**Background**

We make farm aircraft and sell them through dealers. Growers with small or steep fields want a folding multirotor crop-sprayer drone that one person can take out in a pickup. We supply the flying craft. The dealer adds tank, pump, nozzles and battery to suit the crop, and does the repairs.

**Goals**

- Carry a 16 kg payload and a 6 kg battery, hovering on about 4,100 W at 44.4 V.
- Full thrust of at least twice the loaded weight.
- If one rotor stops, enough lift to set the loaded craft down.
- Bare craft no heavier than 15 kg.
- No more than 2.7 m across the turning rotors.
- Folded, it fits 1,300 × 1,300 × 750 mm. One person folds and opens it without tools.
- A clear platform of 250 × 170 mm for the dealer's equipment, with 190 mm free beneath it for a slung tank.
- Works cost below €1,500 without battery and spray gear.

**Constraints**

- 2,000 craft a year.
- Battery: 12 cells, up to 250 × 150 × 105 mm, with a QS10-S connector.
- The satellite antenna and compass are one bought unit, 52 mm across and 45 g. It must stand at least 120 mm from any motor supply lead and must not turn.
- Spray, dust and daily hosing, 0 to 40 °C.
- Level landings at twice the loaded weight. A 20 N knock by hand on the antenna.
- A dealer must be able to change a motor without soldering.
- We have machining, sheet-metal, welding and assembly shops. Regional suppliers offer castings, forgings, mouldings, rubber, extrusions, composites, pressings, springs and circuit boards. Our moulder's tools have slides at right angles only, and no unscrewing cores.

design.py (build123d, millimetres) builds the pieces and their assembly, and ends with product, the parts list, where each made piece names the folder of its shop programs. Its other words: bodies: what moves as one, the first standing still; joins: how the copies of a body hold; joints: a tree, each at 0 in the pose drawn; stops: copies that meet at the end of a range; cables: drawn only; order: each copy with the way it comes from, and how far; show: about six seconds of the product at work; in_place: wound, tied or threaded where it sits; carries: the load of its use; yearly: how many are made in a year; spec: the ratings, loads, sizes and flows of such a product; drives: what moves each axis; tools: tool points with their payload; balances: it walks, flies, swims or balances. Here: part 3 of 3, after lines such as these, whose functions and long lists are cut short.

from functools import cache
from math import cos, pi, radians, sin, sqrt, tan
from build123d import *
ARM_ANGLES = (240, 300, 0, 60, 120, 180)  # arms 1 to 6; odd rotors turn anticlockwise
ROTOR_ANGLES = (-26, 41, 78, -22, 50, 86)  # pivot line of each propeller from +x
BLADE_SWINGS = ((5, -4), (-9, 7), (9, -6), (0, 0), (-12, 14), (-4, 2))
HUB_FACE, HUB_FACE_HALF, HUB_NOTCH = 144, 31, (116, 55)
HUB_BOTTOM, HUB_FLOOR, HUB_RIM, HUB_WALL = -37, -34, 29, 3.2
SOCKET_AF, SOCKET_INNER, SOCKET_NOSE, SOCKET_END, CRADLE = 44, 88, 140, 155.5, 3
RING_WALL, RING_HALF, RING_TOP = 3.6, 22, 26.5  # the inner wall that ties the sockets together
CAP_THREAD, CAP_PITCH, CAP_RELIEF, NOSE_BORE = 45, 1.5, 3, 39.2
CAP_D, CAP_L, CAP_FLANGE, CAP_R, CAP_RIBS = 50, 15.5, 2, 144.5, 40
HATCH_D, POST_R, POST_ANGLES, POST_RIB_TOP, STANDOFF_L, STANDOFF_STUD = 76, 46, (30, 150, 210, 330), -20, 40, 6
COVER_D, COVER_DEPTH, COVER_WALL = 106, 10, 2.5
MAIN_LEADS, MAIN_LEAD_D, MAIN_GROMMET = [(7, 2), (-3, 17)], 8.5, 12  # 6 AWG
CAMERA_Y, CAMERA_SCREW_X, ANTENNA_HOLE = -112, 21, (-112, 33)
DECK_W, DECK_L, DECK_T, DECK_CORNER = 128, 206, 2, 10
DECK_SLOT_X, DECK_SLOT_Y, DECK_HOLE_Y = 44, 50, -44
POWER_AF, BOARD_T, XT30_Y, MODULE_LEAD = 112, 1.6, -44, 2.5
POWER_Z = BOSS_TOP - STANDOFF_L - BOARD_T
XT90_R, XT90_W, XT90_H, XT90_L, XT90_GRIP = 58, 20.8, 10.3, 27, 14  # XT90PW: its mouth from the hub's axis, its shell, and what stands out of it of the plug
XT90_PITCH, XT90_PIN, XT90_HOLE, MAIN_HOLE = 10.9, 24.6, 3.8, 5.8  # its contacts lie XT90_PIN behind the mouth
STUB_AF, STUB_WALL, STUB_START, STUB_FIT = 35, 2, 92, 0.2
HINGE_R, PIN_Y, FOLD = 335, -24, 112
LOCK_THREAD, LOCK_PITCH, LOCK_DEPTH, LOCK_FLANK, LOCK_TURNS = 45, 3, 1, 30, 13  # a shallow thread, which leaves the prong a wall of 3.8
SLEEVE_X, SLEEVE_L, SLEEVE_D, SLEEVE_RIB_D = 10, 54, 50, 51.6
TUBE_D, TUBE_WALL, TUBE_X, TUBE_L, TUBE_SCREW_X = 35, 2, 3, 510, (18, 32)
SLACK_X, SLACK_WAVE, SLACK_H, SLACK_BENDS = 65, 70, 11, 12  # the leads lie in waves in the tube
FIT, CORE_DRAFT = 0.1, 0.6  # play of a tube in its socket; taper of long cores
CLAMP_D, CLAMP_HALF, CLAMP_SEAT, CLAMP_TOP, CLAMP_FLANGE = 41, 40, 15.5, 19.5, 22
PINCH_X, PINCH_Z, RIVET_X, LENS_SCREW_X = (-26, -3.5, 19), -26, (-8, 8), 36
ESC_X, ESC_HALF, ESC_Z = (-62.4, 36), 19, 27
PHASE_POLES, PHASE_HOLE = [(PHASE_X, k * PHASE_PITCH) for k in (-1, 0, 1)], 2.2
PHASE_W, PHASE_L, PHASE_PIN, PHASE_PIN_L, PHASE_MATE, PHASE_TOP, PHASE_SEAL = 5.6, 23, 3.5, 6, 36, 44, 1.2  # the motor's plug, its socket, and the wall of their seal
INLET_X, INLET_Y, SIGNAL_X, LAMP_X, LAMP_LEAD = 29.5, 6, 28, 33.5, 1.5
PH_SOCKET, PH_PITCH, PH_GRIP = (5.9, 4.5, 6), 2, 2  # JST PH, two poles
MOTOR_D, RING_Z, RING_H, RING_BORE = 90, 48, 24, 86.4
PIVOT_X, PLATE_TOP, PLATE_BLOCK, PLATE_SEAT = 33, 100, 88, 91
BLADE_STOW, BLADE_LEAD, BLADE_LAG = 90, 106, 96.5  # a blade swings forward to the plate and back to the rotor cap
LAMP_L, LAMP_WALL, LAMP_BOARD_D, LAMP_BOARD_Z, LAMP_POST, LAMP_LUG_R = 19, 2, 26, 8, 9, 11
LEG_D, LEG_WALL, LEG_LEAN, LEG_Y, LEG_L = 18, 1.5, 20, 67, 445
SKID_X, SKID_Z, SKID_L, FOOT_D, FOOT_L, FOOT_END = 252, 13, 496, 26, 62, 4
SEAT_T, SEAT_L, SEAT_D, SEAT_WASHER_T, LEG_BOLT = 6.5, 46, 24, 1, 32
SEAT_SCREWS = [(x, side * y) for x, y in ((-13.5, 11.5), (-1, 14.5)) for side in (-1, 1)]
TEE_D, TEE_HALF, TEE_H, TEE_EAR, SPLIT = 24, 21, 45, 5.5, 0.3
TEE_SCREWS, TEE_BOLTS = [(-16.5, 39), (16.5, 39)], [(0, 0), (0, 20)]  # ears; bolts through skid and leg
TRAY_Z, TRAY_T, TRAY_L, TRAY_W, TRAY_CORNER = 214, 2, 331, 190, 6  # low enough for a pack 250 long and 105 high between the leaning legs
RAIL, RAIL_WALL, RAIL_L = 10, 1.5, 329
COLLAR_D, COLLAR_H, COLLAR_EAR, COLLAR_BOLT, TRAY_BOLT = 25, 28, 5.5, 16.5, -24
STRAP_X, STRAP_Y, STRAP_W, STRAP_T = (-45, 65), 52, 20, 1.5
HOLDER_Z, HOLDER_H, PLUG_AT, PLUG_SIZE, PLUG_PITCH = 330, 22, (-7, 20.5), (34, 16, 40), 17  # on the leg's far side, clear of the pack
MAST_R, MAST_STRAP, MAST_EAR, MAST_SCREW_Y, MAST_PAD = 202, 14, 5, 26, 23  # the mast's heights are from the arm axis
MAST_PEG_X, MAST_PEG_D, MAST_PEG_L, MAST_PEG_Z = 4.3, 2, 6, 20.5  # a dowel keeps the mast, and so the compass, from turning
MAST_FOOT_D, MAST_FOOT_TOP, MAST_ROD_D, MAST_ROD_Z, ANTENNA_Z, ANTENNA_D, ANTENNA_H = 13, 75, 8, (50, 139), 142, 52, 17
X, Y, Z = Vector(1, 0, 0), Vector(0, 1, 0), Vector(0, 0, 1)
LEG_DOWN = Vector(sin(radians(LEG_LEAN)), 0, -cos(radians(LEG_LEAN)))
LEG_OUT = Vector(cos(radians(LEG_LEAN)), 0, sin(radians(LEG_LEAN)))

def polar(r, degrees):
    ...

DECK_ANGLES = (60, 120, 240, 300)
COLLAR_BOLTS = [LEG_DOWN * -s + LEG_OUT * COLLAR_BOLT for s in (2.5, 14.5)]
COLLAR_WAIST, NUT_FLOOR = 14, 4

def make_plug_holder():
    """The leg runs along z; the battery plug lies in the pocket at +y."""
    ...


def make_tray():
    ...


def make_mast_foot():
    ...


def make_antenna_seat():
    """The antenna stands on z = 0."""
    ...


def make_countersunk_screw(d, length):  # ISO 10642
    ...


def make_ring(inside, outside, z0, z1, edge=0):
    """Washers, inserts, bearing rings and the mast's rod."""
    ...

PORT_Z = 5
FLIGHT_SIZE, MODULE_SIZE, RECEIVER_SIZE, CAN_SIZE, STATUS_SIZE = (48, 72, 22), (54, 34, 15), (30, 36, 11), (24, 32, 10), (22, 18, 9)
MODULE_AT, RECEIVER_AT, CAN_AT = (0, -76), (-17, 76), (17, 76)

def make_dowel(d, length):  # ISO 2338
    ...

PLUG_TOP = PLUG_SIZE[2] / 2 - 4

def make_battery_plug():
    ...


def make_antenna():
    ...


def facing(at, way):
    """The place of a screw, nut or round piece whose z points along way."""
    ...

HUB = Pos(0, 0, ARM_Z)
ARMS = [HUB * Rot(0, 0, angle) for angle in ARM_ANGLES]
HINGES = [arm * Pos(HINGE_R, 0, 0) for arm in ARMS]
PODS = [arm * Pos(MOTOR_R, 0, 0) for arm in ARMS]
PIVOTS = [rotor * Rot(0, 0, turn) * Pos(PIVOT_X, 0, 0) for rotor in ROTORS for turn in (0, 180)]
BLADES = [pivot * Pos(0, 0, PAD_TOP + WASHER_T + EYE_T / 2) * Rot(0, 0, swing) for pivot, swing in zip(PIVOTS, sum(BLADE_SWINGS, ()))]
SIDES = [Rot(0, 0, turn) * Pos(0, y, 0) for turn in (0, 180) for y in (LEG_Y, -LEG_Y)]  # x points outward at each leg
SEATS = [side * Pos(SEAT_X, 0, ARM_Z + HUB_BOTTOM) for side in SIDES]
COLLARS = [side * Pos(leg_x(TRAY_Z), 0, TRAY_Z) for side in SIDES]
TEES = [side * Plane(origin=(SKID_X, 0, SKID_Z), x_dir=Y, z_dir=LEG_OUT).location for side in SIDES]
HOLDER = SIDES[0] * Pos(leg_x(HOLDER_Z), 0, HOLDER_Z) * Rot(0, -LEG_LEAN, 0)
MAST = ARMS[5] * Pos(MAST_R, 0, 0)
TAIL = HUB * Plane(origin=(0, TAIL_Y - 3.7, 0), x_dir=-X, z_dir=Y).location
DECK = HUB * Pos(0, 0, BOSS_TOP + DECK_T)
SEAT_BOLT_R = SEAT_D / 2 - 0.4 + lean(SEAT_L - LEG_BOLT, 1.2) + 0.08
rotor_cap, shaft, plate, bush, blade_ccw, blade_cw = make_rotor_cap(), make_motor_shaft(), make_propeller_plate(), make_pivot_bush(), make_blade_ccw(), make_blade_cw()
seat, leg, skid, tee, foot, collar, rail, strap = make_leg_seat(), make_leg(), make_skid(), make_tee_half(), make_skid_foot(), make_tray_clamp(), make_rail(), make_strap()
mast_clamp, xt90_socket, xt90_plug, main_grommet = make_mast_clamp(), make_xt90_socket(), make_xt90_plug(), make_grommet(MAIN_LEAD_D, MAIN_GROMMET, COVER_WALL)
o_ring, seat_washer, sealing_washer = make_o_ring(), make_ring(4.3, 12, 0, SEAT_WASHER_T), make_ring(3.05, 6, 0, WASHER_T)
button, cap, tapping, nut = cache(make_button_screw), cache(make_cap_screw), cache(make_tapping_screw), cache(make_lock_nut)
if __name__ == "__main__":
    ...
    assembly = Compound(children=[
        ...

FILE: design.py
        *[pivot * Pos(0, 0, PLATE_TOP) * button(5, 25) for pivot in PIVOTS],  # Pivot bolt
        *[place * blade_ccw for k, place in enumerate(BLADES) if k % 4 < 2],  # Blade CCW
        *[place * blade_cw for k, place in enumerate(BLADES) if k % 4 >= 2],  # Blade CW
        *[place * seat for place in SEATS],  # Leg seat
        *[place * Pos(*at, HUB_FLOOR - HUB_BOTTOM) * seat_washer for place in SEATS for at in SEAT_SCREWS],  # Seat washer
        *[place * Pos(*at, HUB_FLOOR - HUB_BOTTOM + SEAT_WASHER_T) * button(4, 10) for place in SEATS for at in SEAT_SCREWS],  # Seat screw
        *[place * Rot(0, -LEG_LEAN, 0) * leg for place in SEATS],  # Leg
        *[place * facing(LEG_DOWN * LEG_BOLT + LEG_OUT * SEAT_BOLT_R, LEG_OUT) * button(4, 30) for place in SEATS],  # Leg bolt
        *[place * facing(LEG_DOWN * LEG_BOLT - LEG_OUT * SEAT_BOLT_R, -LEG_OUT) * nut(4) for place in SEATS],  # Leg nut
        *[Rot(0, 0, turn) * Pos(SKID_X, 0, SKID_Z) * Rot(0, -LEG_LEAN, 0) * skid for turn in (0, 180)],  # Skid
        *[facing((x, side * SKID_L / 2, SKID_Z), Y * side) * foot for x in (SKID_X, -SKID_X) for side in (1, -1)],  # Skid foot
        *[place * Rot(0, turn, 0) * tee for place in TEES for turn in (0, 180)],  # Tee half
        *[place * Pos(*at, TEE_EAR) * button(3, 16) for place in TEES for at in TEE_SCREWS],  # Tee screw
        *[place * Pos(*at, TEE_D / 2 + 0.3) * button(3, 30) for place in TEES for at in TEE_BOLTS],  # Tee bolt
        *[place * facing((*at, -z), -Z) * nut(3) for place in TEES for row, z in ((TEE_SCREWS, TEE_EAR), (TEE_BOLTS, TEE_D / 2 + 0.3)) for at in row],  # Tee nut
        *[place * collar for place in COLLARS],  # Tray clamp
        *[place * Pos(TRAY_BOLT, 0, NUT_FLOOR) * Rot(0, 0, 90) * nut(4) for place in COLLARS],  # Tray nut
        *[place * facing(at - Y * COLLAR_EAR, -Y) * button(3, 16) for place, at in [(p, a) for p in COLLARS for a in COLLAR_BOLTS] + [(HOLDER, X * COLLAR_BOLT)]],  # Collar screw
        *[place * facing(at + Y * COLLAR_EAR, Y) * nut(3) for place, at in [(p, a) for p in COLLARS for a in COLLAR_BOLTS] + [(HOLDER, X * COLLAR_BOLT)]],  # Collar nut
        Pos(0, 0, TRAY_Z - TRAY_T) * make_tray(),  # Tray-1
        *[Pos(0, y, TRAY_Z - TRAY_T - RAIL / 2) * rail for y in (LEG_Y, -LEG_Y)],  # Rail
        *[place * facing((TRAY_BOLT, 0, -TRAY_T - RAIL), -Z) * button(4, 25) for place in COLLARS],  # Tray screw
        *[Pos(x, 0, TRAY_Z) * strap for x in STRAP_X],  # Battery strap
        HOLDER * make_plug_holder(),  # Plug holder-1
        HOLDER * Pos(*PLUG_AT) * make_battery_plug(),  # Battery plug-1
        *[MAST * Rot(turn, 0, 0) * mast_clamp for turn in (0, 180)],  # Mast clamp
        *[MAST * Pos(0, y, MAST_EAR) * button(3, 16) for y in (-MAST_SCREW_Y, MAST_SCREW_Y)],  # Mast clamp screw
        *[MAST * facing((0, y, -MAST_EAR), -Z) * nut(3) for y in (-MAST_SCREW_Y, MAST_SCREW_Y)],  # Mast clamp nut
        MAST * facing((0, 0, STUB_AF / 2 + 0.32), -Z) * make_countersunk_screw(4, 12),  # Mast screw-1
        MAST * Pos(MAST_PEG_X, 0, MAST_PEG_Z) * make_dowel(MAST_PEG_D, MAST_PEG_L),  # Mast dowel-1
        MAST * Pos(0, 0, MAST_PAD) * make_mast_foot(),  # Mast foot-1
        MAST * make_ring(MAST_ROD_D - 2, MAST_ROD_D - FIT, *MAST_ROD_Z),  # Mast rod-1
        MAST * Pos(0, 0, ANTENNA_Z) * make_antenna_seat(),  # Antenna seat-1
        MAST * Pos(0, 0, ANTENNA_Z) * make_antenna(),  # Antenna-1
    ])


# ---------------------------------------------------------------- product
NYLON, NYLON_LOOK, CASTING, SILVER = "PA6-GF30", "#1e1f21 plastic", "aluminium A380", "#d4d6d8 paint"
NUMBERS = range(1, 7)
UNLOCKED = LOCK_TURNS * 360


def point(place, *at):
    return [round(v, 3) for v in (place * Pos(*at)).position]


def heading(place, way):
    return [round(v, 5) for v in (place * Pos(way)).position - place.position]


def copies(name, k, each=1):
    """The copies of a piece on the k-th arm, leg or blade."""
    return [f"{name}-{(k - 1) * each + i + 1}" for i in range(each)]


def made(name, material, finish, **more):
    return {name: {"folder": name.lower().replace(" ", "_"), "material": material, "finish": finish, **more}}


def bought(name, what, **more):
    return {name: {"bought": what, **more}}


def thread(male, d, pitch, start, end):
    return {"male": male, "d": d, "pitch": pitch, "from": list(start), "to": list(end)}


def put(names, way, travel, **more):
    return {"put": [names] if isinstance(names, str) else names, "from": [round(v, 5) for v in way], "travel": travel, **more}


def lead(d, colour, *stations):
    return {"d": d, "finish": f"{colour} rubber", "through": [[body, point(place, *at), heading(place, Vector(way).normalized())] for body, place, at, way in stations]}


def on_arm(k):
    singles = ("Hinge socket", "Arm tube", "Nut strip", "Lead grommet", "Pod clamp", "Locating screw", "Controller box", "Thermal pad", "Controller board", "Box gasket", "Box lid", "Phase grommet", "Tip lens", "Light board",
               "Light socket", "Light plug", "Phase socket", "Phase plug", "Stator carrier", "Stator core", "Stator winding", "Bearing spacer")
    several = {"Tube screw": 2, "Pinch screw": len(PINCH_X), "Controller screw": 4, "Lid washer": 2, "Lid screw": 2, "Motor screw": 4, "Light board screw": 2, "Lens screw": 2, "Bearing outer ring": 2}
    return [f"{name}-{k}" for name in singles] + [c for name, each in several.items() for c in copies(name, k, each)]


def on_rotor(k):
    parts = {"Rotor cap": 1, "Magnet ring": 1, "Motor shaft": 1, "Shaft spacer": 1, "Shaft washer": 1, "Shaft screw": 1, "Propeller plate": 1, "Bearing inner ring": 2, "Plate screw": 4, "Pivot bush": 2, "Blade washer": 4, "Friction ring": 2, "Pivot bolt": 2}
    return [c for name, each in parts.items() for c in copies(name, k, each)]


def blades(k):
    return copies("Blade CCW" if k % 2 else "Blade CW", (k + 1) // 2, 2)


def next_arm(k):
    """The neighbour toward which arm k folds."""
    return (k - 2) % 6 + 1


def spin(k):
    return 1 if k % 2 else -1


def parked(k):
    """The turn of rotor k that sets its pivot line across the arm."""
    return (ARM_ANGLES[k - 1] + 90 - ROTOR_ANGLES[k - 1]) * spin(k) % 360


def stowed(k):
    return {f"rotor {k}": parked(k), f"blade {k}a": BLADE_STOW - BLADE_SWINGS[k - 1][0], f"blade {k}b": -BLADE_STOW - BLADE_SWINGS[k - 1][1]}


def arm_joints(k):
    hinge, pod, j = HINGES[k - 1], PODS[k - 1], next_arm(k)
    cleared = {f"lock {k}": UNLOCKED, f"lock {j}": UNLOCKED, **stowed(k), **stowed(j), **stowed(next_arm(j)), f"fold {j}": 75}
    return [{"name": f"fold {k}", "type": "hinge", "on": "frame", "moves": f"arm {k}", "at": point(hinge, 0, PIN_Y, 0), "axis": [0, 0, -1], "range": [0, FOLD], "after": cleared,
             "holds_by": [f"Hinge base-{k}", f"Hinge socket-{k}"]},  # on its way by the fork, which the lock nut draws tight; open by the sleeve, and folded by the neighbour's clip
            {"name": f"lock {k}", "type": "screw", "on": f"arm {k}", "moves": f"sleeve {k}", "at": point(hinge, SLEEVE_X, 0, 0), "axis": heading(hinge, X), "pitch": LOCK_PITCH, "range": [0, UNLOCKED], "comes_out": True},
            {"name": f"rotor {k}", "type": "hinge", "on": f"arm {k}", "moves": f"rotor {k}", "at": point(pod, 0, 0, RING_Z), "axis": [0, 0, spin(k)]},
            *[{"name": f"blade {k}{side}", "type": "hinge", "on": f"rotor {k}", "moves": f"blade {k}{side}", "at": point(BLADES[2 * k - 2 + i], 0, 0, 0), "axis": [0, 0, 1],
               "range": sorted(spin(k) * end - BLADE_SWINGS[k - 1][i] for end in (-BLADE_LAG, BLADE_LEAD)), "holds_by": [copies("Friction ring", k, 2)[i], blades(k)[i]]} for i, side in enumerate("ab")]]


def arm_joins(k):
    pairs = [("Stator core", "Stator carrier", "glue"), ("Magnet ring", "Rotor cap", "glue"), ("Motor shaft", "Rotor cap", "press"), ("Arm tube", "Hinge socket", "glue"), ("Nut strip", "Arm tube", "glue"), ("Pod clamp", "Arm tube", "clamp"),
             ("Phase grommet", "Box lid", "press"), ("Lead grommet", "Controller box", "press"), ("Thermal pad", "Controller box", "glue"),
             ("Phase plug", "Stator carrier", "glue"), ("Phase socket", "Controller board", "solder"), ("Light socket", "Light board", "solder"),
             ("Arm power plug", "Arm power socket", "press"), ("Light plug", "Light socket", "press")]  # each plug is held by its sprung contacts, and pulls out
    return [[f"{a}-{k}", f"{b}-{k}", how] for a, b, how in pairs] + [[f"Arm power socket-{k}", "Power board-1", "solder"]] + [[ring, f"Stator carrier-{k}", "press"] for ring in copies("Bearing outer ring", k, 2)]

def pod_steps(k):
    """The controller comes with its supply, signal and light leads soldered on and drawn through their grommet, and the stator with its plug, which mates as the motor is set down."""
    out, side = Vector(heading(ARMS[k - 1], X)), Vector(heading(ARMS[k - 1], Y))
    bearings = list(zip(copies("Bearing outer ring", k, 2), copies("Bearing inner ring", k, 2)))
    rotor = [{"put": [f"Rotor cap-{k}"]}, put(f"Motor shaft-{k}", Z, 45), put(f"Magnet ring-{k}", -Z, 25)]
    motor = [{"put": [f"Stator carrier-{k}"]}, put(list(bearings[1]), -Z, 35), put([f"Bearing spacer-{k}", f"Shaft spacer-{k}"], -Z, 25), put(list(bearings[0]), -Z, 20),
             put([f"Stator core-{k}", f"Stator winding-{k}", f"Phase plug-{k}"], Z, 45), {"group": f"bell {k}", "steps": rotor}, put(f"@bell {k}", Z, 30), put(f"Shaft washer-{k}", -Z, 10), put(f"Shaft screw-{k}", -Z, 20)]
    board = [{"put": [f"Controller board-{k}"]}, put(f"Phase socket-{k}", Z, 10)]
    lid = [{"put": [f"Box lid-{k}"]}, put(f"Phase grommet-{k}", -Z, 8)]
    light = [{"put": [f"Light board-{k}"]}, put(f"Light socket-{k}", -out, 10)]
    lamp = [{"put": [f"Tip lens-{k}"]}, {"group": f"light {k}", "steps": light}, put(f"@light {k}", -out, 20), put(copies("Light board screw", k, 2), -out, 25), put(f"Light plug-{k}", -out, 15)]
    lens_screws = copies("Lens screw", k, 2)
    return [{"put": [f"Controller box-{k}"]}, put(f"Lead grommet-{k}", Z, 20), put(f"Thermal pad-{k}", Z, 20), {"group": f"controller {k}", "steps": board}, put(f"@controller {k}", Z, 20),
            put(copies("Controller screw", k, 4), Z, 20), put(f"Box gasket-{k}", Z, 10), {"group": f"lid {k}", "steps": lid}, put(f"@lid {k}", Z, 10), put(copies("Lid washer", k, 2), Z, 10), put(copies("Lid screw", k, 2), Z, 25),
            {"group": f"motor {k}", "steps": motor}, put(f"@motor {k}", Z, 25), put(f"Pod clamp-{k}", -Z, 10), put(copies("Motor screw", k, 4), -Z, 90),
            {"group": f"lamp {k}", "steps": lamp}, put(f"@lamp {k}", out, 15), put(lens_screws[0], side, 12), put(lens_screws[1], -side, 12)]


def arm_steps(k):
    out, side = Vector(heading(ARMS[k - 1], X)), Vector(heading(ARMS[k - 1], Y))
    tube = [{"put": [f"Arm tube-{k}"]}, put(f"Nut strip-{k}", -out, 45)]
    sleeve = {"put": [f"Lock sleeve-{k}"], "path": [heading(ARMS[k - 1], X * way) for way in (LOCK_TURNS * LOCK_PITCH, TUBE_L)], "lead": LOCK_PITCH, "at": point(HINGES[k - 1], SLEEVE_X, 0, 0)}
    arm = [{"put": [f"Hinge base-{k}"]}, put(f"Hinge socket-{k}", out, 55), put(f"Hinge pin-{k}", Z, 60), put(f"Hinge nut-{k}", -Z, 12),
           put(f"Arm clip-{k}", side, 30), put(f"Clip bolt-{k}", Z, 55), put(f"Clip nut-{k}", -Z, 12), {"group": f"tube {k}", "steps": tube}, put(f"@tube {k}", out, 70), put(copies("Tube screw", k, 2), -side, 20),
           sleeve, {"group": f"pod {k}", "steps": pod_steps(k)}, put(f"@pod {k}", out, 105), put(f"Locating screw-{k}", -side, 12), put(copies("Pinch screw", k, len(PINCH_X)), -side, 20)]
    stub_screws, hinge_screws = copies("Stub screw", k, 4), copies("Hinge screw", k, 8)
    return [put(f"Stub-{k}", out, 75), put(stub_screws[:2], Z, 20), put(stub_screws[2:], -Z, 30), put(f"Root seal-{k}", out, 170), put(f"Root cap-{k}", out, 180),
            {"group": f"outer arm {k}", "steps": arm}, put(f"@outer arm {k}", out, 50), *[put(hinge_screws[2 * i:2 * i + 2], way, 12) for i, way in enumerate((Z, -Z, side, -side))], put(f"Arm power plug-{k}", out, 12)]


def propeller_steps(k):
    washers = copies("Blade washer", k, 4)
    return [put(copies("Pivot bush", k, 2), Z, 15), put(washers[::2], Z, 15), put(blades(k), Z, 15), put(copies("Friction ring", k, 2), Z, 10), put(washers[1::2], Z, 10), put(f"Propeller plate-{k}", Z, 20),
            put(copies("Plate screw", k, 4), Z, 30), put(copies("Pivot bolt", k, 2), Z, 30)]


def leg_steps(k):
    down, out = Vector(heading(SIDES[k - 1], LEG_DOWN)), Vector(heading(SIDES[k - 1], LEG_OUT))
    holder = [{"put": ["Plug holder-1"]}, put("Battery plug-1", down, 35)]
    side = Vector(heading(SIDES[k - 1], Y))
    return [put(f"Leg-{k}", down, 55), put(f"Leg bolt-{k}", out, 35), put(f"Leg nut-{k}", -out, 12),
            *([{"group": "plug holder", "steps": holder}, put("@plug holder", down, 350), put("Collar screw-9", -side, 20), put("Collar nut-9", side, 10)] if k == 1 else []),
            put(f"Tray clamp-{k}", down, 270), put(f"Tray nut-{k}", side, 15), put(copies("Collar screw", k, 2), -side, 20), put(copies("Collar nut", k, 2), side, 10)]


def tee_steps(k):
    out, halves = Vector(heading(SIDES[k - 1], LEG_OUT)), copies("Tee half", k, 2)
    return [put(halves[0], out, 15), put(halves[1], -out, 15), put(copies("Tee screw", k, 2) + copies("Tee bolt", k, 2), out, 35), put(copies("Tee nut", k, 4), -out, 12)]


def arm_leads(k):
    arm, pod, body, z = ARMS[k - 1], PODS[k - 1], f"arm {k}", POWER_Z + BOARD_T + XT90_H / 2
    waves = [(body, arm, (HINGE_R + SLACK_X + n * SLACK_WAVE / 2, 0, SLACK_H * (-1) ** n), X) for n in range(SLACK_BENDS)]  # 80 mm of slack: the arm folds, and the pod slides off its tube, with the leads plugged in
    through = lambda y: [(on, place, (x, y, z), way) for on, place, (x, _, z), way in [("frame", arm, (SOCKET_INNER + 6, 0, 0), X), ("frame", arm, (HINGE_R - 30, 0, 0), X), (body, arm, (HINGE_R + 30, 0, 0), X), *waves]]
    power = [lead(3.5, colour, ("frame", arm, (XT90_R + XT90_GRIP, s * XT90_PITCH / 2, z), X), *through(s * 3.6), (body, pod, (INLET_X - 16, s * INLET_Y, -5), X),
                  (body, pod, (INLET_X, s * INLET_Y, 11), Z), (body, pod, (INLET_X, s * INLET_Y, ESC_Z), Z)) for s, colour in ((-1, "red"), (1, "black"))]
    sx, sy = (round(v) for v in polar(1.1, ARM_ANGLES[k - 1]))
    port = ("frame", DECK, (sx * (FLIGHT_SIZE[0] / 2 + 1), sy * 24, PORT_Z), (sx, 0, 0))
    down = [("frame", DECK, (sx * DECK_SLOT_X, sy * (DECK_SLOT_Y - 4), -1), (0, sy, -0.7))] if sy else [("frame", DECK, (sx * (DECK_W / 2 - 4), 0, PORT_Z), (sx, 0, 0)), ("frame", arm, (SOCKET_INNER - 12, 0, 17), (0.1, 0, -1))]
    signal = lead(2.5, "white", port, *down, *through(0), (body, pod, (SIGNAL_X - 11, 0, 4), X), (body, pod, (SIGNAL_X, 0, 15), Z), (body, pod, (SIGNAL_X, 0, ESC_Z), Z))
    phases = [lead(3, colour, (body, pod, (*at, PHASE_TOP), Z), (body, pod, (*at, RING_Z - 2.6), Z)) for at, colour in zip(PHASE_POLES, ("blue", "yellow", "orange"))]
    loop = [((LAMP_X, ESC_Z), -Z), ((LAMP_X, 13), -Z), ((26, 2), (-1, 0, -0.6)), ((19, -6), -Z), ((25, -12), X), ((31, -6), (0.3, 0, 1))]  # slack, so that the light is plugged in outside the clamp
    socket_x = CLAMP_HALF + LAMP_BOARD_Z - BOARD_T - PH_SOCKET[2] - PH_GRIP
    lamp = [lead(1.2, colour, *[(body, pod, (x, s * LAMP_LEAD, z), way) for (x, z), way in loop], (body, pod, (socket_x, s * PH_PITCH / 2, 0), X)) for s, colour in ((1, "red"), (-1, "black"))]
    return [*power, signal, *phases, *lamp]


def hub_leads():
    at = lambda place, xyz, way: ("frame", place, xyz, way)
    edge = FLIGHT_SIZE[1] / 2 + 1
    battery = [lead(MAIN_LEAD_D, colour, at(HUB, (x, y, POWER_Z), -Z), at(HUB, (x, y, HUB_BOTTOM - COVER_DEPTH), -Z), at(HUB, (x + 22, y + 24, -79), (1, 1.1, -0.02)), at(HUB, *sweep_over),
                    at(HOLDER, (PLUG_AT[0] + s * PLUG_PITCH / 2, PLUG_AT[1], PLUG_TOP + 14), -Z), at(HOLDER, (PLUG_AT[0] + s * PLUG_PITCH / 2, PLUG_AT[1], PLUG_TOP), -Z))
               for (x, y), s, colour, sweep_over in zip(MAIN_LEADS, (1, -1), ("red", "black"), (((88, 75, -83), (1, 0.45, -0.25)), ((74, 82, -86), (1, 0.25, -0.4))))]
    module = [lead(2, colour, at(HUB, (s * MODULE_LEAD, XT30_Y, POWER_Z + BOARD_T), Z), at(DECK, (s * MODULE_LEAD, DECK_HOLE_Y, -5), Z), at(DECK, (s * MODULE_LEAD, MODULE_AT[1] + MODULE_SIZE[1] / 2 + 1, PORT_Z), -Y)) for s, colour in ((1, "red"), (-1, "black"))]
    links = [lead(2.5, "black", at(DECK, (x, y, PORT_Z), (0, -s, 0)), at(DECK, (x, s * edge, PORT_Z), (0, -s, 0)))
             for x, y, s in ((17, MODULE_AT[1] + MODULE_SIZE[1] / 2 + 1, -1), (RECEIVER_AT[0], RECEIVER_AT[1] - RECEIVER_SIZE[1] / 2 - 1, 1), (CAN_AT[0], CAN_AT[1] - CAN_SIZE[1] / 2 - 1, 1))]
    status = lead(2, "black", at(DECK, (CAN_AT[0], CAN_AT[1] + CAN_SIZE[1] / 2 + 1, PORT_Z), Y), at(DECK, (14, DECK_L / 2 + 1, 4), (-0.3, 1, -0.3)), at(TAIL, (0, 15, -1.4 - STATUS_SIZE[2]), Z))
    antenna = lead(3.5, "black", at(DECK, (-FLIGHT_SIZE[0] / 2 - 1, 12, PORT_Z), -X), at(DECK, (-DECK_W / 2, 18, PORT_Z), (-1, 0.3, -0.1)), at(HUB, (-SOCKET_INNER, 28, RING_TOP + 4), (-1, 0.3, -0.1)), at(HUB, (*ANTENNA_HOLE, 0), -Z), at(HUB, (*ANTENNA_HOLE, HUB_BOTTOM - 2), -Z),
                   at(HUB, (-130, 32, -55), -X), at(MAST, (-14, -21, -4), (0.15, 0, 1)), at(MAST, (-10, -20, 22), (0.2, -0.0, 1)), at(MAST, (0, -9, 62), Z), at(MAST, (0, -6.5, 100), Z), at(MAST, (0, -21, ANTENNA_Z), Z))
    return [*battery, *module, *links, status, antenna]


def every(name, count):
    return [f"{name}-{i + 1}" for i in range(count)]


def for_all(joint, value):
    return {f"{joint} {k}": value(k) for k in NUMBERS}


SPREAD = {f"blade {k}{side}": -BLADE_SWINGS[k - 1][i] for k in NUMBERS for i, side in enumerate("ab")}
BLACK_ANODISED, STEEL_SCREW, BLACK_SCREW = "#18191b anodised aluminium", {"finish": "stainless steel"}, {"finish": "blackened steel"}

product = {
    "name": "Six-rotor folding crop-sprayer drone",
    "yearly": 2000,
    "pieces": {
        **made("Hub body", NYLON, NYLON_LOOK),
        **made("Arm socket", NYLON, NYLON_LOOK, threads=[thread(True, CAP_THREAD, CAP_PITCH, (HUB_FACE - 1, 0, 0), (SOCKET_END, 0, 0))]),
        **made("Canopy", "PC-ABS", "#0b55c8 paint"),
        **made("Canopy gasket", "foam", "black rubber"),
        **made("Tail lens", "PC", "clear"),
        **made("Bottom cover", NYLON, NYLON_LOOK),
        **made("Camera blank", NYLON, NYLON_LOOK),
        **made("Deck", "phenolic laminate", "black plastic"),
        **made("Power board", "FR4", "black plastic"),
        **made("Stub", "aluminium 6063-T6", BLACK_ANODISED),
        **made("Root seal", "rubber EPDM", "black rubber"),
        **made("Root cap", NYLON, "#2c2d30 plastic", threads=[thread(False, CAP_THREAD, CAP_PITCH, (0, 0, 0), (0, 0, CAP_L - CAP_FLANGE))]),
        **made("Hinge base", NYLON, NYLON_LOOK),
        **made("Hinge socket", NYLON, NYLON_LOOK),
        **made("Lock sleeve", NYLON, NYLON_LOOK),
        **made("Nut strip", "aluminium 6063-T6", "aluminium"),
        **made("Hinge pin", "stainless steel 304", "stainless steel"),
        **made("Arm clip", NYLON, NYLON_LOOK),
        **made("Pod clamp", "aluminium 6063-T6", "aluminium"),
        **made("Controller box", CASTING, SILVER),
        **made("Box lid", CASTING, SILVER),
        **made("Box gasket", "silicone", "black rubber"),
        **made("Phase grommet", "silicone", "black rubber"),
        **made("Lead grommet", "silicone", "black rubber"),
        **made("Controller board", "FR4", "green plastic"),
        **made("Light board", "FR4", "white plastic"),
        **made("Tip lens", "PC", "clear"),
        **made("Stator carrier", CASTING, SILVER),
        **made("Bearing spacer", "aluminium 6061-T6", "aluminium"),
        **made("Shaft spacer", "aluminium 6061-T6", "aluminium"),
        **made("Rotor cap", CASTING, SILVER),
        **made("Motor shaft", "stainless steel 420", "stainless steel"),
        **made("Propeller plate", CASTING, SILVER),
        **made("Pivot bush", "stainless steel 303", "stainless steel"),
        **made("Blade CCW", NYLON, "#45484d plastic"),
        **made("Blade CW", NYLON, "#45484d plastic"),
        **made("Leg seat", CASTING, "black paint"),
        **made("Leg", "aluminium 6061-T6", BLACK_ANODISED),
        **made("Skid", "aluminium 6061-T6", BLACK_ANODISED),
        **made("Skid foot", "rubber EPDM", "black rubber"),
        **made("Tee half", NYLON, NYLON_LOOK),
        **made("Tray clamp", NYLON, NYLON_LOOK),
        **made("Plug holder", NYLON, NYLON_LOOK),
        **made("Tray", "aluminium 5052-H32", "#2a2c30 anodised aluminium"),
        **made("Rail", "aluminium 6063-T6", BLACK_ANODISED),
        **made("Mast clamp", NYLON, NYLON_LOOK),
        **made("Mast foot", "aluminium 6061-T6", BLACK_ANODISED),
        **made("Antenna seat", "aluminium 6061-T6", BLACK_ANODISED),
        **bought("Arm tube", "woven carbon fibre tube 35 x 2 x 510, cut and drilled to order", material="carbon fibre", finish="#232427 plastic", grams=164),
        **bought("Mast rod", "carbon fibre tube 8 x 1 x 89", material="carbon fibre", finish="black plastic", grams=3),
        **bought("Stator core", "frameless outrunner motor stator 81 x 22, 36 slots, 100 rpm/V, 50 V 1120 W, stacked and wound to order", material="electrical steel", finish="steel", grams=210),
        **bought("Stator winding", "frameless outrunner motor stator 81 x 22, 36 slots, 100 rpm/V, 50 V 1120 W, stacked and wound to order", material="copper", finish="copper", grams=132),
        **bought("Magnet ring", "frameless outrunner rotor ring 90 x 24 with 40 neodymium magnets", material="steel", finish="#111113 paint", grams=172),
        **bought("Bearing outer ring", "sealed deep-groove ball bearing 6001-2RS C3", material="bearing steel 100Cr6", finish="steel", grams=15),
        **bought("Bearing inner ring", "sealed deep-groove ball bearing 6001-2RS C3", material="bearing steel 100Cr6", finish="steel", grams=7),
        **bought("Shaft washer", "thick washer DIN 7349 M5", material="stainless steel", finish="stainless steel", grams=2.4),
        **bought("Blade washer", "PTFE thrust washer 8 x 22 x 0.5", material="PTFE", finish="white plastic", grams=0.4),
        **bought("Friction ring", "ORING 14x2.5"),
        **bought("Seat washer", "large washer DIN 9021 M4", material="stainless steel", finish="stainless steel", grams=0.8),
        **bought("Canopy washer", "nylon sealing washer 3 x 6 x 0.5", material="PA6", finish="white plastic", grams=0.02),
        **bought("Lid washer", "nylon sealing washer 3 x 6 x 0.5", material="PA6", finish="white plastic", grams=0.02),
        **bought("Thermal pad", "self-adhesive silicone thermal gap pad 1.2 mm, 6 W/mK, die cut", material="silicone", finish="grey rubber", grams=1.3),
        **bought("Flight controller", "flight controller with gyros, accelerometers and barometer, 5 V 3 W", material="aluminium", finish="#5b5e63 paint", grams=87),
        **bought("Power module", "power module, 11 to 60 V in, 5 V 3 A out, with fuse and voltage sensing", material="aluminium", finish="#5b5e63 paint", grams=41),
        **bought("Receiver", "2.4 GHz radio receiver 5 V 1 W", material="ABS", finish="black plastic", grams=17),
        **bought("CAN hub", "CAN hub 5 V", material="ABS", finish="black plastic", grams=14),
        **bought("Status light", "status LED module 5 V 0.5 W", material="PC", finish="white plastic", grams=8),
        **bought("Antenna", "GNSS antenna with compass, 5 V 0.5 W", material="ABS", finish="#25272b plastic", grams=45),
        **bought("Arm power socket", "XT90PW board socket 90 A", material="PA6", finish="#f0b400 plastic", grams=9),
        **bought("Arm power plug", "XT90 cable plug 90 A", material="PA6", finish="#f0b400 plastic", grams=8),
        **bought("Phase socket", "three-pole board socket for 3.5 mm bullet contacts, 60 A", material="PA6", finish="black plastic", grams=3),
        **bought("Phase plug", "three-pole plug with 3.5 mm bullet contacts, 60 A", material="PA6", finish="black plastic", grams=4),
        **bought("Light socket", "JST PH board socket, two poles, 2 A", material="PA6", finish="white plastic", grams=0.2),
        **bought("Light plug", "JST PH plug, two poles, 2 A", material="PA6", finish="white plastic", grams=0.2),
        **bought("Battery plug", "QS10-S anti-spark battery connector, 180 A, 400 A peak", material="PA6", finish="#e8641e plastic", grams=42),
        **bought("Battery lead grommet", "rubber grommet 8.5 x 12 x 2.5", material="rubber", finish="black rubber", grams=0.7),
        **bought("Antenna lead grommet", "rubber grommet 3.5 x 7 x 3", material="rubber", finish="black rubber", grams=0.4),
        **bought("Battery strap", "hook-and-loop battery strap 750 long, webbing 20 x 1.5", material="fabric", finish="black fabric", grams=20, flexible=True),
        **bought("Hub insert", "INSERT M3x5"),
        **bought("Post insert", "INSERT M3x5"),
        **bought("Mast dowel", "ISO2338 2x6"),
        **bought("Standoff", "hexagon standoff M3 x 40, male and female", material="aluminium", finish="aluminium", grams=2.8,
                 threads=[thread(True, 3, 0.5, (0, 0, 0), (0, 0, -STANDOFF_STUD)), thread(False, 3, 0.5, (0, 0, STANDOFF_L), (0, 0, STANDOFF_L - STANDOFF_STUD - 2))]),
        **{name: {"bought": f"{what} with threadlocking patch to DIN 267-27", **STEEL_SCREW} for name, what in {
            "Stub screw": "ISO7380 M4x10", "Hinge screw": "ISO7380 M3x8", "Tube screw": "ISO10642 M3x10", "Pinch screw": "ISO7380 M4x12", "Controller screw": "ISO4762 M2.5x5", "Lid screw": "ISO4762 M3x14",
            "Motor screw": "ISO4762 M4x35", "Shaft screw": "ISO7380 M5x10", "Plate screw": "ISO4762 M3x16", "Pivot bolt": "ISO7380 M5x25", "Seat screw": "ISO7380 M4x10", "Mast screw": "ISO10642 M4x12",
            "Deck screw": "ISO7380 M3x6", "Locating screw": "ISO4026 M3x5"}.items()},
        **{name: {"bought": what, **STEEL_SCREW} for name, what in {
            "Canopy screw": "ISO7380 M3x14", "Clip bolt": "ISO7380 M4x45", "Leg bolt": "ISO7380 M4x30", "Tee screw": "ISO7380 M3x16", "Tee bolt": "ISO7380 M3x30", "Collar screw": "ISO7380 M3x16",
            "Tray screw": "ISO7380 M4x25", "Mast clamp screw": "ISO7380 M3x16", "Cover screw": "TAPPING 2.9x9.5", "Light board screw": "TAPPING 2.2x6.5", "Lens screw": "TAPPING 2.2x9.5"}.items()},
        **{name: {"bought": what, **BLACK_SCREW} for name, what in {
            "Hinge nut": "ISO7040 M5", "Clip nut": "ISO10511 M4", "Leg nut": "ISO10511 M4", "Tray nut": "ISO10511 M4", "Tee nut": "ISO10511 M3", "Collar nut": "ISO10511 M3",
            "Mast clamp nut": "ISO10511 M3"}.items()},
    },
    "bodies": {"frame": ["Hub body-1"], **{name: parts for k in NUMBERS for name, parts in (
        (f"arm {k}", on_arm(k)), (f"sleeve {k}", [f"Lock sleeve-{k}"]), (f"rotor {k}", on_rotor(k)), (f"blade {k}a", blades(k)[:1]), (f"blade {k}b", blades(k)[1:]))}},
    "joins": [*[join for k in NUMBERS for join in arm_joins(k)],
              *[["Hub body-1", socket, "overmould"] for socket in every("Arm socket", 6)],
              *[[insert, f"Arm socket-{k}", "press"] for insert, k in zip(every("Hub insert", 10), (*NUMBERS, *(ARM_ANGLES.index(a) + 1 for a in DECK_ANGLES)))],  # knurled, and melted in
              *[[insert, "Hub body-1", "press"] for insert in every("Post insert", 4)],
              *[[f"{unit}-1", "Deck-1", "glue"] for unit in ("Flight controller", "Power module", "Receiver", "CAN hub")],  # on adhesive foam pads that peel off
              ["Tail lens-1", "Hub body-1", "glue"], ["Status light-1", "Tail lens-1", "glue"],
              *[[grommet, "Bottom cover-1", "snap"] for grommet in every("Battery lead grommet", 2)], ["Antenna lead grommet-1", "Hub body-1", "snap"],
              *[join for k in range(1, 5) for join in ([f"Tray clamp-{k}", f"Leg-{k}", "clamp"], [f"Skid foot-{k}", f"Skid-{(k + 1) // 2}", "press"],
                                                      *[[half, f"Leg-{k}", "clamp"] for half in copies("Tee half", k, 2)])],
              *[[strap, "Tray-1", "linked"] for strap in every("Battery strap", 2)],
              ["Plug holder-1", "Leg-1", "clamp"], ["Battery plug-1", "Plug holder-1", "glue"],
              ["Mast rod-1", "Mast foot-1", "glue"], ["Antenna seat-1", "Mast rod-1", "glue"], ["Antenna-1", "Antenna seat-1", "glue"]],  # with epoxy, in a jig that holds the antenna's arrow square to the dowel
    "joints": [joint for k in NUMBERS for joint in arm_joints(k)],
    "stops": [stop for k in NUMBERS for stop in ({"joint": f"fold {k}", "at": 0, "between": [f"Hinge socket-{k}", f"Hinge base-{k}"]},
                                                 {"joint": f"fold {k}", "at": FOLD, "between": [f"Arm tube-{k}", f"Arm clip-{next_arm(k)}"]},
                                                 {"joint": f"lock {k}", "at": 0, "between": [f"Lock sleeve-{k}", f"Hinge socket-{k}"]})],
    "drives": [{"joint": f"rotor {k}", "by": [f"Stator core-{k}", f"Magnet ring-{k}"], "rated": 2.57, "peak": 5.2, "speed": 3840 * 6, "brake": False} for k in NUMBERS],
    "tools": [{"on": "Tray-1", "at": [0, 0, TRAY_Z], "payload_kg": 16}],
    "balances": True,  # it flies
    # Supply rails
    #   44.4 V (50.4 V full), 95 A hovering, 120 A rated and 330 A for 3 s: a 12-cell pack on the tray, through the QS10-S plug and 6 AWG leads to the power board.
    #   44.4 V, 20 A rated and 55 A for 3 s to each arm: XT90 plug, 14 AWG leads through stub, hinge and tube to the controller board.
    #   12 V 0.5 A and 3.3 V 0.1 A: made on each controller board, for its gate driver and processor. The tip light hangs on 12 V behind 47 ohm and a resettable fuse.
    #   5 V 3 A: the power module, fed from the power board, for flight controller, receiver, CAN hub, antenna and status light.
    # The pack is not part of the craft; the power module reports its voltage, so that the craft lands before it is flat. The module's feed has a 2 A fuse.
    # The motors' feeds have none, as is usual where a blown fuse would drop the craft.
    # Each motor has field-oriented control, without sensors, from the board under it, through the phase plug. A shunt in each phase limits the current to 55 A (5.2 N m);
    # comparators trip at 80 A, the gate driver shuts a shorted bridge off, and a thermistor beside the transistors cuts the power back from 100 C.
    # The white signal lead brings the flight controller's command, and takes speed, current and faults back to it.
    # There are no brakes, encoders or stop button: the radio disarms the motors, and the battery plug isolates them.
    "cables": [*hub_leads(), *[cable for k in NUMBERS for cable in arm_leads(k)]],
    "order": [{"put": every("Arm socket", 6)}, put("Hub body-1", -Z, 70),  # it is moulded round them
              put(every("Hub insert", 10), Z, 12), put(every("Post insert", 4), Z, 50), put("Antenna lead grommet-1", -Z, 8),
              put(every("Leg seat", 4), -Z, 10), put(every("Seat washer", 16), Z, 70), put(every("Seat screw", 16), Z, 75),
              {"group": "power board", "steps": [{"put": ["Power board-1"]}, put(every("Arm power socket", 6), Z, 10)]}, put("@power board", Z, 60), put(every("Standoff", 4), Z, 60),
              {"group": "bottom cover", "steps": [{"put": ["Bottom cover-1"]}, put(every("Battery lead grommet", 2), -Z, 8)]}, put(["@bottom cover"], -Z, 15), put("Camera blank-1", -Z, 10), put(every("Cover screw", 6), -Z, 15),
              *[step for k in NUMBERS for step in arm_steps(k)],
              *[step for k in range(1, 5) for step in leg_steps(k)],
              {"group": "tray", "steps": [{"put": ["Tray-1"]}, {"put": every("Battery strap", 2), "in_place": "threaded"}]}, put("@tray", -Z, 50), put(every("Rail", 2), -Z, 15), put(every("Tray screw", 4), -Z, 25),
              put(every("Skid", 2), -Z, 20), *[step for k in range(1, 5) for step in tee_steps(k)], put(every("Skid foot", 4)[::2], Y, 65), put(every("Skid foot", 4)[1::2], -Y, 65),
              {"group": "tail light", "steps": [{"put": ["Tail lens-1"]}, put("Status light-1", -Y, 10)]}, put("@tail light", Z, 35),
              put("Deck-1", Z, 15), put(every("Deck screw", 8), Z, 12), put(["Flight controller-1", "Power module-1", "Receiver-1", "CAN hub-1"], Z, 15),
              put("Canopy gasket-1", Z, 30), put("Canopy-1", Z, 40), put(every("Canopy washer", 6), Z, 15), put(every("Canopy screw", 6), Z, 25),
              {"group": "mast", "steps": [{"put": ["Mast clamp-1"]}, put("Mast dowel-1", Z, 10), put("Mast foot-1", Z, 10), put("Mast screw-1", -Z, 35)]},
              put("@mast", Z, 25), put("Mast clamp-2", -Z, 25), put(every("Mast clamp screw", 2), Z, 20), put(every("Mast clamp nut", 2), -Z, 12),
              put("Mast rod-1", Z, 30), put("Antenna seat-1", Z, 20), put("Antenna-1", Z, 10),
              *[step for k in NUMBERS for step in propeller_steps(k)]],
    "show": [{"move": {**SPREAD, **for_all("rotor", lambda k: 360)}, "seconds": 1},
             {"move": for_all("rotor", lambda k: 2160 + parked(k)), "seconds": 2.5, "steady": True},
             {"move": {**{name: value for k in NUMBERS for name, value in stowed(k).items() if name.startswith("blade")}, **for_all("lock", lambda k: UNLOCKED)}, "seconds": 1.2},
             {"move": for_all("fold", lambda k: FOLD), "seconds": 1.8}],
    "carries": [{"on": ["Tray-1"], "newtons": 220}],
    # The hub is no vessel: it breathes through its arms and drains through its floor, and the canopy's gasket bears no more than the rotors' downwash.
    "spec": {"grams": 13600, "volts": 44.4, "watts": 4200,
             "loads": [{"on": "Propeller plate-1", "newtons": 170, "way": [0, 0, 1]}, {"in": "Hub body-1", "bar": 0.01}, {"in": "Canopy-1", "bar": 0.01}]},
}
